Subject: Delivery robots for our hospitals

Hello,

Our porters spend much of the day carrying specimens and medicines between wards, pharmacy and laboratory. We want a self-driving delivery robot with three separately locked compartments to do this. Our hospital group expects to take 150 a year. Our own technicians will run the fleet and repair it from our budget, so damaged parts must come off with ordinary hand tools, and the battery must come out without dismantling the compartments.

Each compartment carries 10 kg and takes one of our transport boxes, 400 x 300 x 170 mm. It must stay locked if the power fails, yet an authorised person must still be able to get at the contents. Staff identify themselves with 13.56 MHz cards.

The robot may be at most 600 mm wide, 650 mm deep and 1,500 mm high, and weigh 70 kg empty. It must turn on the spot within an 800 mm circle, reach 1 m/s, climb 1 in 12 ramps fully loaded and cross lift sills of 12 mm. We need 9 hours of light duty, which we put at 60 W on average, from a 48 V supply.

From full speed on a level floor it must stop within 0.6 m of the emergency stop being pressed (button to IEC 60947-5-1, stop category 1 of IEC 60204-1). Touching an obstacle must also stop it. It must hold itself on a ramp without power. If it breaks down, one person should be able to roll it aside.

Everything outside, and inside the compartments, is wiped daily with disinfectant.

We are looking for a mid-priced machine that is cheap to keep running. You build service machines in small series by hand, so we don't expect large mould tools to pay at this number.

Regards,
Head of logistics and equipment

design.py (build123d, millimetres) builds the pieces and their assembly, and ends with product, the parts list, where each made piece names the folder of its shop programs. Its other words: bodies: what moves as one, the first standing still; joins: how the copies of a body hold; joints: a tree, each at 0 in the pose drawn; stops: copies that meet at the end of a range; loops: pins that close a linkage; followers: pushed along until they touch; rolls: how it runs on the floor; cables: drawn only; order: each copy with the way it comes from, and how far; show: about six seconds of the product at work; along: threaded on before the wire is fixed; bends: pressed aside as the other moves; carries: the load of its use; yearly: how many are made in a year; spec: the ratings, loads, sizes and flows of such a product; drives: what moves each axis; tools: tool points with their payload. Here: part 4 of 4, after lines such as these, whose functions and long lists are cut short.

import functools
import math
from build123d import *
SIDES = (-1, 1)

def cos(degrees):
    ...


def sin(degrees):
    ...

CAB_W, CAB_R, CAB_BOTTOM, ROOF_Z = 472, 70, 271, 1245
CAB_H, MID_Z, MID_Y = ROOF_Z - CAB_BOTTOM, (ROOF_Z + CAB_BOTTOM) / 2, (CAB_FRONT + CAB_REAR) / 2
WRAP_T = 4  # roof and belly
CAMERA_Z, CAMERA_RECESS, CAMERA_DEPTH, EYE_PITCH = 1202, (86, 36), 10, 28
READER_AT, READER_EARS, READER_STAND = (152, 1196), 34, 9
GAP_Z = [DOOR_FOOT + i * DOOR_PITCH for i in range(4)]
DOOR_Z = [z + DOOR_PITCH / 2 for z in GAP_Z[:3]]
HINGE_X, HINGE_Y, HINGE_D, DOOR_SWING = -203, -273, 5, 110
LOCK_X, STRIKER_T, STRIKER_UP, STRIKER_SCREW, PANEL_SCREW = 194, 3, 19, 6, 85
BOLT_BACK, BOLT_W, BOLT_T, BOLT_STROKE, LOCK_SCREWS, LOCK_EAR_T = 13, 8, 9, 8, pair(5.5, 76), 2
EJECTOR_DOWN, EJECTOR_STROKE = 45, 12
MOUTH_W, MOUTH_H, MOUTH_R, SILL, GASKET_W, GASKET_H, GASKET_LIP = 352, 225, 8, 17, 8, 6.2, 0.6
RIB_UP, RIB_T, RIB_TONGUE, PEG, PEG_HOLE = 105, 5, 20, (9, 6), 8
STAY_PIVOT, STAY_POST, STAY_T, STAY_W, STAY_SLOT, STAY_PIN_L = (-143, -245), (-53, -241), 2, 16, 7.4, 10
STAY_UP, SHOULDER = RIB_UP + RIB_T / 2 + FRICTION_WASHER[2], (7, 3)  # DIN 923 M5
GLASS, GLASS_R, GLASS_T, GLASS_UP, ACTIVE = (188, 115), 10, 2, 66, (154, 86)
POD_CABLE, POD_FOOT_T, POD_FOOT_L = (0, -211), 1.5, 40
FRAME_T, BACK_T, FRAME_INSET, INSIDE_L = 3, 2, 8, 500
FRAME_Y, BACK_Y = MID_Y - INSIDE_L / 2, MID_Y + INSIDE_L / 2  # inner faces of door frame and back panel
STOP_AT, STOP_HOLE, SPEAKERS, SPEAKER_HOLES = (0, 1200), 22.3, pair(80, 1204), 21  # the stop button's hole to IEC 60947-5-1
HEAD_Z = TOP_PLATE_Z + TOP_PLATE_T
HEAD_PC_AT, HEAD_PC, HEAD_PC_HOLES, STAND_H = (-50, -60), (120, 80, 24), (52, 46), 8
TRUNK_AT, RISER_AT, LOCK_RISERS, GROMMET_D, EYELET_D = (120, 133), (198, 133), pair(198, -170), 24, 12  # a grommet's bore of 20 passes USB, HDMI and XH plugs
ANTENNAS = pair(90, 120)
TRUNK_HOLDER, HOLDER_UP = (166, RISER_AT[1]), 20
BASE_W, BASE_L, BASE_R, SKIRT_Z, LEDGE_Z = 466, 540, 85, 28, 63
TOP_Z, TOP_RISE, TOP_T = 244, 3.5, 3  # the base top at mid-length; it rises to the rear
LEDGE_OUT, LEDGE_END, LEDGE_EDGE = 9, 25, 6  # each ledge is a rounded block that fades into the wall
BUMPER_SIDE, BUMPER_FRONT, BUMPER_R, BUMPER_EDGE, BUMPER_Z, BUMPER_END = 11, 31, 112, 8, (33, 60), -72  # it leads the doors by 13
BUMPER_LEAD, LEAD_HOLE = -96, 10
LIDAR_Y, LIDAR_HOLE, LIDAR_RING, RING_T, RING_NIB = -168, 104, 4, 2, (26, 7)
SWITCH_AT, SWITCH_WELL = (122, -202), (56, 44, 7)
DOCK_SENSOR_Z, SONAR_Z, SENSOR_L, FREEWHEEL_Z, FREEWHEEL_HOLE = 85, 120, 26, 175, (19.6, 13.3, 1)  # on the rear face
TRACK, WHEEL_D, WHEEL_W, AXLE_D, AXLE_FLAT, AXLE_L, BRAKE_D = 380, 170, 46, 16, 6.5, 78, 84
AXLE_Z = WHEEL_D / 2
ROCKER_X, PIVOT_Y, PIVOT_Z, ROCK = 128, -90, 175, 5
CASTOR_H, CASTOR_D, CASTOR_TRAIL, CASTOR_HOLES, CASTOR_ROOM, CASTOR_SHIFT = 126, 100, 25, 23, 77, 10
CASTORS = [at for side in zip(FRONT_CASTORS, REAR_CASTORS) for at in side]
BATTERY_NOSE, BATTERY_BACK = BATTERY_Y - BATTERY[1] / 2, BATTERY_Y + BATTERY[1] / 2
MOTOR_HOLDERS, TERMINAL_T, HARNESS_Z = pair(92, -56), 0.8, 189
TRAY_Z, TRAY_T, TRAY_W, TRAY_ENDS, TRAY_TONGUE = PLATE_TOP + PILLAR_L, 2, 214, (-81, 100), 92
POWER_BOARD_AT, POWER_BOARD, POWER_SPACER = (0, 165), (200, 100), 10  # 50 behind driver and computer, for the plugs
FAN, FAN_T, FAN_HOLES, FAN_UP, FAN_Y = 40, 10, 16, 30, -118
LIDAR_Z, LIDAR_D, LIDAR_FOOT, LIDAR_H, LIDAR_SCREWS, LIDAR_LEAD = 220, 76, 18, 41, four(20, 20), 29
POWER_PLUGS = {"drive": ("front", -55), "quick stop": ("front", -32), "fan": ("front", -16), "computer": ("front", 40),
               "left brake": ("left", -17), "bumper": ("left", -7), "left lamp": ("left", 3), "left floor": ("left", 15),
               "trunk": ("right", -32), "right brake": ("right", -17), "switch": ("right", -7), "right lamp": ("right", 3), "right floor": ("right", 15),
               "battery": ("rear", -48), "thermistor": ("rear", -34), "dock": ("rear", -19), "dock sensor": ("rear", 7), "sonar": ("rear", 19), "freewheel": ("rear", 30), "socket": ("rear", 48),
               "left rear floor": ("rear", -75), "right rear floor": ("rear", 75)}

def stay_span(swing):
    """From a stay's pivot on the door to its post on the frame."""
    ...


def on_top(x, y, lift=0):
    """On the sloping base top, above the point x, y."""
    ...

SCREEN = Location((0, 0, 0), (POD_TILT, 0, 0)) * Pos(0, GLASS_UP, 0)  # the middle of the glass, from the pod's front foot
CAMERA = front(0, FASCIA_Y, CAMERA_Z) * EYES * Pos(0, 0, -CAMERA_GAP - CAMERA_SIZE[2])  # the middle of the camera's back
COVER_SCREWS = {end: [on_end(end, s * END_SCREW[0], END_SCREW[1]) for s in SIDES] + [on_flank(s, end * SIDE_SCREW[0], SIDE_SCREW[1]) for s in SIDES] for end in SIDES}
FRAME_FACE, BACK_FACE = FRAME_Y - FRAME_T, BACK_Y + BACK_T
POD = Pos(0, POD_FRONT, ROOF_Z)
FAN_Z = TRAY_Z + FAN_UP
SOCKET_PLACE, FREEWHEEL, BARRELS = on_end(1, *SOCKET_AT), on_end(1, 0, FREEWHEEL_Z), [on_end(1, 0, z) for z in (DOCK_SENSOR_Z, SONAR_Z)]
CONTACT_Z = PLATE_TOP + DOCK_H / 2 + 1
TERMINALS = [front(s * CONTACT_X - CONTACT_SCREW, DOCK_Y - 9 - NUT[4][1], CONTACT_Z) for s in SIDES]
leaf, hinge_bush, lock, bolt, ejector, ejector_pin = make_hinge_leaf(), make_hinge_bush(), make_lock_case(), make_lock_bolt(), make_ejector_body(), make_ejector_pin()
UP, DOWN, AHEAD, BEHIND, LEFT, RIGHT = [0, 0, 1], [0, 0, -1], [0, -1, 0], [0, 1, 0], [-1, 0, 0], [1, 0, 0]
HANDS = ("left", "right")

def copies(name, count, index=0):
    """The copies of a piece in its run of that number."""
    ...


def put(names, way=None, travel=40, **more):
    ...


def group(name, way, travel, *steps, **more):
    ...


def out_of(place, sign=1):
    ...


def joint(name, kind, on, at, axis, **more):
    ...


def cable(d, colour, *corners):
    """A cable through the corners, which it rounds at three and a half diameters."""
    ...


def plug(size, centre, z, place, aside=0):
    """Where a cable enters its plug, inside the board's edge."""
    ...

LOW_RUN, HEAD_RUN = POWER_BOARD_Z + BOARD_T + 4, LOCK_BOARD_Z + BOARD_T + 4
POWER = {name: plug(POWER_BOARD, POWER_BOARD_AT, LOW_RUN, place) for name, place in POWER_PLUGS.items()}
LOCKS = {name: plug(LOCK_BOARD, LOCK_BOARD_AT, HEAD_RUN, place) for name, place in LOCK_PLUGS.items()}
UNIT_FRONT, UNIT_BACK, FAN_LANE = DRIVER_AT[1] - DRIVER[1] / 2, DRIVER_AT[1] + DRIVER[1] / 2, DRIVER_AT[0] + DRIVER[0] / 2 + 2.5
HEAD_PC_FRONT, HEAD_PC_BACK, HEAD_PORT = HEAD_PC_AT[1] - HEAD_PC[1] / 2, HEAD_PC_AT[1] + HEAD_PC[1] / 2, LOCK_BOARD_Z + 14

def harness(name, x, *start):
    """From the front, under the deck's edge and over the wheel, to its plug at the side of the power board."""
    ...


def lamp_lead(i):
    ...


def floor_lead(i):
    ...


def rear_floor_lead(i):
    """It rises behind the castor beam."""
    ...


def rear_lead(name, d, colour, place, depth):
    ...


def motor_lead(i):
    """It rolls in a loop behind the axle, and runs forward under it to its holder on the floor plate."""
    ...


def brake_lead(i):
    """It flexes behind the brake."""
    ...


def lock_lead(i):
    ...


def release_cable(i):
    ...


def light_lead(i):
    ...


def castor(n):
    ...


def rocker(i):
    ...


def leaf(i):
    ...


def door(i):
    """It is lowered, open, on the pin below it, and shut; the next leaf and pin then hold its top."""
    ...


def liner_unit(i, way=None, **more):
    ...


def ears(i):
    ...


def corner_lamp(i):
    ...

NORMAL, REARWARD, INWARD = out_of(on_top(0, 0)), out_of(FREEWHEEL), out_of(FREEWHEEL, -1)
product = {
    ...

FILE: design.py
    "joints": [
        *[joint(f"{hand} suspension", "hinge", "chassis", (s * ROCKER_X, PIVOT_Y, PIVOT_Z), RIGHT, range=[-ROCK, ROCK]) for s, hand in zip(SIDES, HANDS)],
        *[joint(f"{hand} wheel", "hinge", f"{hand} suspension", (s * TRACK / 2, 0, AXLE_Z), RIGHT) for s, hand in zip(SIDES, HANDS)],
        *[joint(f"swivel {i + 1}", "hinge", "chassis" if y > 0 else HANDS[x > 0] + " suspension", (x, y, CASTOR_H - 11), UP) for i, (x, y) in enumerate(CASTORS)],
        *[joint(f"castor {i + 1}", "hinge", f"swivel {i + 1}", (x, y + CASTOR_TRAIL, CASTOR_D / 2), RIGHT) for i, (x, y) in enumerate(CASTORS)],
        *[joint(f"bolt {i + 1}", "slide", "chassis", (LOCK_X, FRAME_Y + BOLT_BACK, z + STRIKER_UP + 15), UP, range=[0, BOLT_STROKE]) for i, z in enumerate(DOOR_Z)],
        *[joint(f"door {i + 1}", "hinge", "chassis", (HINGE_X, HINGE_Y, z), DOWN, range=[0, DOOR_SWING], after={f"bolt {i + 1}": BOLT_STROKE},
                holds_by=[f"Friction washer-{2 * i + 2}", f"Door rib-{i + 1}"]) for i, z in enumerate(DOOR_Z)],
        *[joint(f"stay {i + 1}", "hinge", f"door {i + 1}", (*STAY_PIVOT, z + RIB_UP), UP) for i, z in enumerate(DOOR_Z)],
        *[joint(f"ejector {i + 1}", "slide", "chassis", (LOCK_X, FRAME_FACE + 5, z - EJECTOR_DOWN), AHEAD, range=[0, EJECTOR_STROKE]) for i, z in enumerate(DOOR_Z)],
        joint("lidar", "hinge", "chassis", (0, LIDAR_Y, LIDAR_Z + LIDAR_FOOT + 4), UP),
    ],
    "loops": [{"between": [f"stay {i + 1}", "chassis"], "type": "slot", "at": [*STAY_POST, z + STAY_UP + STAY_T / 2], "axis": UP, "along": [round(v, 5) for v in stay_span(0).normalized()]} for i, z in enumerate(DOOR_Z)],
    "stops": [
        *[{"joint": f"{hand} suspension", "at": end * ROCK, "between": [f"Wheel carrier-{i + 1}", buffer]} for i, hand in enumerate(HANDS) for end, buffer in zip(SIDES, copies("Buffer", 2, i))],
        *[{"joint": f"door {n}", "at": DOOR_SWING, "between": [f"Stay-{n}", f"Stay post-{n}"]} for n in (1, 2, 3)],
    ],
    "followers": [{"joint": f"ejector {n}", "between": [f"Ejector pin-{n}", f"Door panel-{n}"], "toward": 1} for n in (1, 2, 3)],
    "bends": [[f"Door gasket-{n}", "Door frame-1"] for n in (1, 2, 3)],
    "rolls": {"along": AHEAD, "wheels": [[f"{hand} wheel", f"Tyre-{i + 1}"] for i, hand in enumerate(HANDS)] + [[f"castor {n}", f"Castor wheel-{n}"] for n in (1, 2, 3, 4)]},
    "drives": [
        *[{"joint": f"{hand} wheel", "by": [f"Hub stator-{i + 1}", f"Hub rotor-{i + 1}"], "rated": 6, "peak": 12, "speed": 810, "brake": True} for i, hand in enumerate(HANDS)],
        *[{"joint": f"bolt {n}", "by": [f"Lock case-{n}", f"Lock bolt-{n}"], "rated": 15, "peak": 20, "speed": 80} for n in (1, 2, 3)],
        {"joint": "lidar", "by": ["Lidar foot-1", "Lidar head-1"], "rated": 0.005, "peak": 0.01, "speed": 3600},
    ],
    "tools": [{"on": f"Liner-{i + 1}", "at": [0, MID_Y, z + SILL], "payload_kg": 10} for i, z in enumerate(GAP_Z[:3])],
    "carries": [{"on": [f"Liner-{n}"], "newtons": 100} for n in (1, 2, 3)],
    # Rails, all from the power board:
    #   48 V, 15 A fuse: battery; charged at 54.6 V, 3 A through the dock contacts or the socket, behind a fuse and a blocking diode
    #   48 V drive, 12 A peak: to the motor driver through the DC relay K1, which closes once K3 has charged the driver through a resistor
    #   48 V brakes, 1 A fuse: released only while the stop loop and the board's controller both allow it, or by the freewheel switch
    #   12 V base, 3 A: converter, started by the power switch; computer, fan, corner lamps, stop loop, floor sensors, sonar, dock sensor
    #   12 V head, 3 A: a second converter; up the trunk to the lock board: head computer, side lights, and one lock at a time
    #   3.3 V: the board's controller. 5 V: USB of the two computers; lidar, camera, card reader, display
    # Stop loop: both NC contacts of the stop button (by lock board and trunk), then K2, which a window comparator holds while the bumper reads 8k2.
    #   When it opens, the driver's quick-stop input slows the robot at 1.5 m/s2 at most, with no more than the motors' rated torque and without any computer; after 0.9 s the brakes set, then K1 drops (IEC 60204-1, category 1).
    # The controller reads battery, drive rail (a welded K1), dock contacts, thermistor, stop loop, freewheel switch, floor sensors, sonar and dock sensor,
    #   drives the corner lamps, and drops K1 if the computer's serial line falls silent. The third pin of a charge plug holds K1 off.
    # Hub motors, Hall sensors and encoders: motor driver, one cable each, by CAN from the computer.
    # Locks, their door switches and side lights: lock board. Speakers and antennas: head computer, which has Ethernet to the computer.
    # The castor beam is bonded to the battery's minus at a screw of the power board; no part carries more than 54.6 V.
    "cables": [
        *[cable(d, colour, (POWER[name][0], BATTERY_BACK, 95), (POWER[name][0], BATTERY_BACK + 28, 95), (POWER[name][0], BATTERY_BACK + 28, LOW_RUN), POWER[name])
          for name, d, colour in (("battery", 6.5, "red"), ("thermistor", 2.5, "white"))],
        *[cable(d, colour, POWER[name], (POWER[name][0], UNIT_BACK, LOW_RUN)) for name, d, colour in (("drive", 6, "red"), ("quick stop", 3, "yellow"), ("computer", 5, "black"))],
        cable(2, "red", POWER["fan"], (POWER["fan"][0], 105, LOW_RUN), (FAN_LANE, 80, LOW_RUN), (FAN_LANE, -60, FAN_Z - 19), (FAN_LANE, FAN_Y + TRAY_T / 2 + FAN_T, FAN_Z - 19)),
        cable(3, "grey", (-22, UNIT_FRONT, 141), (-22, UNIT_FRONT - 28, 141), (12, UNIT_FRONT - 28, 141), (12, UNIT_FRONT, 141)),
        *[lead(i) for lead in (motor_lead, brake_lead, lamp_lead, floor_lead, rear_floor_lead) for i in (0, 1)],
        harness("bumper", -220, (-BASE_W / 2 - LEDGE_OUT - 1, BUMPER_LEAD, sum(BUMPER_Z) / 2), (-220, BUMPER_LEAD, sum(BUMPER_Z) / 2), (-220, BUMPER_LEAD, HARNESS_Z)),
        harness("switch", 194, on_top(*SWITCH_AT, -SWITCH_WELL[2] - 17).position, (*SWITCH_AT, HARNESS_Z), (194, -150, HARNESS_Z)),
        cable(3.5, "black", (LIDAR_LEAD, LIDAR_Y, LIDAR_Z), (LIDAR_LEAD, LIDAR_Y, 120), (LIDAR_LEAD + 8, -128, 120), (LIDAR_LEAD + 8, -128, 157), (LIDAR_LEAD + 8, UNIT_FRONT, 157)),
        *[cable(2.5, colour, *[(place * Pos(0, up, 1.8)).position for up in (12, LOW_RUN + rise - CONTACT_Z)], (POWER["dock"][0] + aside, 232, LOW_RUN), plug(POWER_BOARD, POWER_BOARD_AT, LOW_RUN, POWER_PLUGS["dock"], aside))
          for colour, place, aside, rise in zip(("red", "black"), TERMINALS, (-2, 2), (0, 8))],
        rear_lead("socket", 4, "red", SOCKET_PLACE, 20), rear_lead("freewheel", 2.5, "red", FREEWHEEL, 17),
        rear_lead("dock sensor", 3, "black", BARRELS[0], SENSOR_L), rear_lead("sonar", 3, "black", BARRELS[1], SENSOR_L),
        cable(6, "black", POWER["trunk"], (TRUNK_AT[0] + 4, TRUNK_AT[1], LOW_RUN), (TRUNK_AT[0] + 4, TRUNK_AT[1], 312), (RISER_AT[0] + 4, RISER_AT[1], 312), (RISER_AT[0] + 4, RISER_AT[1], HEAD_Z + HOLDER_UP),
              (LOCKS["trunk"][0], RISER_AT[1], HEAD_Z + HOLDER_UP), (LOCKS["trunk"][0], 62, HEAD_RUN), LOCKS["trunk"]),
        cable(5, "blue", (95, UNIT_BACK, 152), (95, 85, 152), (TRUNK_AT[0] - 4, TRUNK_AT[1], 165), (TRUNK_AT[0] - 4, TRUNK_AT[1], 320), (RISER_AT[0] - 4, RISER_AT[1], 320), (RISER_AT[0] - 4, RISER_AT[1], 1218),
              (-20, RISER_AT[1], 1218), (-20, 20, HEAD_PORT), (-20, HEAD_PC_BACK, HEAD_PORT)),
        *[lead(i) for lead in (lock_lead, release_cable) for i in (0, 1, 2)], light_lead(0), light_lead(1),
        cable(4, "yellow", (STOP_AT[0], BACK_FACE - 42, STOP_AT[1]), (STOP_AT[0], 170, STOP_AT[1]), (LOCKS["stop"][0], 80, HEAD_RUN), LOCKS["stop"]),
        cable(4, "black", LOCKS["computer"], (35, LOCKS["computer"][1], HEAD_RUN), (35, -35, HEAD_PORT), (HEAD_PC_AT[0] + HEAD_PC[0] / 2, -35, HEAD_PORT)),
        cable(4, "black", *[(CAMERA * Pos(37, 0, z)).position for z in (0, -14)], (37, -185, 1215), (-12, -140, CAMERA_Z), (-12, HEAD_PC_FRONT, CAMERA_Z)),
        cable(3, "grey", (READER_AT[0], FRAME_FACE - READER_STAND, READER_AT[1]), (READER_AT[0], -205, HEAD_PORT), (-35, -135, HEAD_PORT), (-35, HEAD_PC_FRONT, HEAD_PORT)),
        # The leads of display and antennas lie in loops, and are plugged in while the roof is held 150 above its place
        cable(5, "black", (POD * SCREEN * Pos(0, 10, -GLASS_T - 11)).position, (*POD_CABLE, 1266), (*POD_CABLE, 1220), (-170, POD_CABLE[1], 1215), (-170, -140, 1205), (-60, -140, HEAD_PORT), (-60, HEAD_PC_FRONT, HEAD_PORT)),
        *[cable(2.5, "red", (x, BACK_FACE - 22, z), (x, 190, z), (port, 60, HEAD_PORT), (port, HEAD_PC_BACK, HEAD_PORT)) for (x, z), port in zip(SPEAKERS, (-80, -65))],
        *[cable(1.5, "black", (x, y - 38, ROOF_Z - WRAP_T - 1.8), (x, y - 60, ROOF_Z - WRAP_T - 5), (port - 90, y - 70, 1225), (port - 90, 15, 1210), (port, 15, HEAD_PORT + 5), (port, HEAD_PC_BACK, HEAD_PORT + 5))
          for (x, y), port in zip(ANTENNAS, (-92, -42))],
    ],
    # Machine screws that have no lock nut carry a nylon locking patch, which their names leave out
    "order": [
        put("Floor plate-1"), put(["Bumper hoop-1", *copies("Cover lug", 2)], UP), put(copies("Floor sensor", 4), DOWN), put(copies("Cable holder", 2), UP),
        *group("strap", UP, 40, put("Battery strap-1"), put("Battery pad-1", DOWN, 100)), put(copies("Strap screw", 4), UP),
        put(copies("Pillar", 8) + copies("Long pillar", 4), UP), put(copies("Foot screw", 12), DOWN),
        *group("rear castors", UP, 150, put("Castor beam-1"), put(copies("Short pillar", 2), UP), put(copies("Pillar screw", 2), DOWN), *castor(2), *castor(4)), put(copies("Beam screw", 4), UP),
        put(copies("Board spacer", 6), UP), put("Power board-1", UP), put(copies("Board screw", 6), UP),
        *group("electronics", UP, 80, put("Tray-1"), put(copies("Tray nut", 8), DOWN), put("Fan-1", BEHIND), put(copies("Fan screw", 4), AHEAD), put(copies("Fan nut", 4), BEHIND),
               put(["Motor driver-1", "Computer-1"], UP), put(copies("Unit screw", 8), UP)),
        put(copies("Deck screw", 4), UP), put("Battery-1", BEHIND, 340), put(copies("Battery screw", 2), UP),
        *group("dock", UP, 60, put("Dock block-1"), put(copies("Dock contact", 2), BEHIND), put(copies("Contact screw", 4), BEHIND), put(copies("Contact nut", 4), AHEAD),
               put(copies("Ring terminal", 2), AHEAD), put(copies("Terminal nut", 2), AHEAD)), put(copies("Dock screw", 2), UP),
        *group("deck", UP, 210, put("Deck-1"), put(copies("Deck nut", 2) + copies("Grommet", 2), UP), put(copies("Buffer", 4), DOWN), put(copies("Post", 4), UP), put(copies("Post screw", 4), DOWN),
               put(["Lidar seat-1", *copies("Top stand", 2)], UP), put(copies("Stand screw", 4), DOWN),
               *group("running gear", DOWN, 40, put("Pivot shaft-1"), *rocker(0), *rocker(1)), put(copies("Deck screw", 4, 1), UP)),
        put(copies("Deck screw", 14)[8:], UP),
        *group("base top", UP, 170, put("Base top-1"), put("Lidar ring-1", NORMAL), put("Switch well-1", out_of(on_top(0, 0), -1)), put("Power switch-1", NORMAL)), put(copies("Top screw", 4), NORMAL),
        *group("cabinet", UP, 120, put("Cabinet floor-1"), put("Grommet-3", UP), put(copies("Upright", 4), UP), put(copies("Upright screw", 4), DOWN),
               *group("door frame", AHEAD, 60, put("Door frame-1"), put(copies("Leaf nut", 8), BEHIND), put(copies("Reader standoff", 2), BEHIND), put(copies("Spacer nut", 6), BEHIND), put(copies("Rail stud", 12), AHEAD),
                      *[step for n in (1, 2, 3) for step in group(f"rail {n}", BEHIND, 40, put(f"Stay rail-{n}"), put(f"Post nut-{n}", UP))], put(copies("Rail nut", 12), BEHIND),
                      put(copies("Frame nut", 6), AHEAD), *[put([f"Ejector body-{n}", f"Ejector pin-{n}"], AHEAD) for n in (1, 2, 3)],
                      put("Grommet-8", AHEAD), put("Card reader-1", AHEAD), put(copies("Reader screw", 2), AHEAD)),
               put(copies("Frame screw", 14), AHEAD), *group("belly", DOWN, 100, put("Belly-1"), *ears(0)), put(copies("Ear screw", 2), AHEAD)),
        put(copies("Post screw", 4, 1), UP),
        *liner_unit(0, path=[[0, 5, 0], [0, 0, 10], [0, INSIDE_L + 20, 0]]), *liner_unit(1, BEHIND), *liner_unit(2, BEHIND), put(copies("Liner screw", 6), AHEAD),
        *group("head", None, 0, put("Top plate-1"), put(copies("Bracket nut", 2), DOWN), put(copies("Board standoff", 8), DOWN), put(["Head computer-1", "Lock board-1"], UP), put(copies("Board screw", 14)[6:], UP),
               path=[[0, 5, 0], [0, 0, 30]]),
        put(copies("Upright screw", 4, 1), UP), put(copies("Grommet", 3, 1) + ["Small grommet-1"], UP), put("Cable holder-3", UP),
        *group("camera", BEHIND, 50, put("Camera bracket-1"), put("Camera-1", out_of(CAMERA)), put(copies("Camera screw", 2), out_of(CAMERA, -1))), put(copies("Bracket screw", 2), UP),
        *leaf(0), *door(0), *door(1), *door(2), put(copies("Stay post", 3), DOWN, 20),
        # Each lock is set to the striker of its shut door
        *[put([f"Lock case-{n}", f"Lock bolt-{n}"], path=[[0, 0, 10], [0, 40, 0], [60, 0, 0]]) for n in (1, 2, 3)], put(copies("Lock screw", 6), BEHIND, 20),
        *group("back", BEHIND, 60, put("Back panel-1"), put(copies("Speaker nut", 4), AHEAD), put(copies("Rear standoff", 6), AHEAD), put(copies("Speaker", 2), BEHIND), put(copies("Speaker screw", 4), BEHIND),
               put(["Stop button-1", "Release lock-1"], BEHIND, 50), put(["Stop nut-1", "Barrel nut-3"], AHEAD, 50)),
        put(copies("Frame screw", 14, 1), BEHIND), put(copies("Liner screw", 6, 1), BEHIND), put(copies("Ear screw", 2, 1), BEHIND),
        put("Light strip-1", LEFT, 80), put("Light strip-2", RIGHT, 80), put(copies("Spacer washer", 6), AHEAD), put(copies("Fascia spacer", 6), AHEAD),
        *[step for i, way in enumerate((LEFT, RIGHT)) for step in (*group(HANDS[i] + " side", way, 40, put(f"Side skin-{i + 1}"), put(f"Side lens-{i + 1}", way)), put(copies("Side screw", 8, i), way))],
        *group("roof", UP, 100, put("Roof-1"), *ears(1), put(copies("Antenna", 2), DOWN),
               *group("pod", UP, 20, put("Screen pod-1"), *group("pod foot", DOWN, 30, put("Pod foot-1"), put([*copies("Pod nut", 4), "Grommet-7"], UP)),
                      *group("screen", out_of(SCREEN), 30, put("Screen frame-1"), put("Display-1", out_of(SCREEN, -1)))), put(copies("Pod screw", 4), DOWN)),
        put(copies("Ear screw", 2, 2), AHEAD), put(copies("Ear screw", 2, 3), BEHIND),
        put("Surround-1", AHEAD, 80), *group("fascia", AHEAD, 30, put("Upper fascia-1"), put("Camera bezel-1", BEHIND)), put("Lower fascia-1", AHEAD), put(copies("Fascia screw", 6), AHEAD),
        put("Rear cover-1", BEHIND, 60), put(copies("Rear screw", 6), BEHIND),
        *group("lidar unit", None, 0, put("Lidar carrier-1"), put(["Lidar foot-1", "Lidar head-1"], UP), put(copies("Lidar screw", 4), DOWN), path=[[0, 0, -70], [0, -200, 0]]), put(copies("Carrier screw", 2), DOWN),
        *group("front cover", AHEAD, 300, put("Front base cover-1"), *corner_lamp(0), *corner_lamp(1), put("Bumper-1", AHEAD, 220)),
        *group("rear base cover", [0, round(cos(TOP_RISE), 4), round(sin(TOP_RISE), 4)], 300, put("Rear base cover-1"),
               put(["Charge socket-1", "Dock sensor-1", "Sonar-1", "Freewheel switch-1"], REARWARD), put(["Socket nut-1", *copies("Barrel nut", 2)], INWARD)),
        *[put(f"Cover screw-{i + 1}", out_of(place)) for i, place in enumerate(COVER_SCREWS[-1] + COVER_SCREWS[1])],
    ],
    "show": [
        {"move": {"roll": 450, "lidar": 1080}, "seconds": 1.6},
        *[step for n, swing in ((3, 105), (2, 80), (1, 55)) for step in ({"move": {f"bolt {n}": BOLT_STROKE}, "seconds": 0.1}, {"move": {f"door {n}": swing}, "seconds": 0.6}, {"move": {f"bolt {n}": 0}, "seconds": 0.1})],
        {"light": True, "seconds": 0.4},
        {"move": {f"bolt {n}": BOLT_STROKE for n in (1, 2, 3)}, "seconds": 0.1},  # the strikers lift the bolts by their bevels as the doors shut
        {"move": {"door 3": 0, "door 2": 0, "door 1": 0, "lidar": 2520}, "seconds": 1.1},
        {"move": {f"bolt {n}": 0 for n in (1, 2, 3)}, "seconds": 0.1},
        {"move": {"roll": 400, "lidar": 2880, **{f"swivel {n}": 180 for n in (1, 2, 3, 4)}}, "seconds": 0.6},
        {"move": {"roll": 0, "lidar": 3600}, "seconds": 1.2},
    ],
    "spec": {"size": [506, 586, 1338], "grams": 64000, "volts": 48, "watts": 60, "run_hours": 9,
             "loads": [{"on": f"Liner-{n}", "newtons": 100, "way": DOWN} for n in (1, 2, 3)]},
}
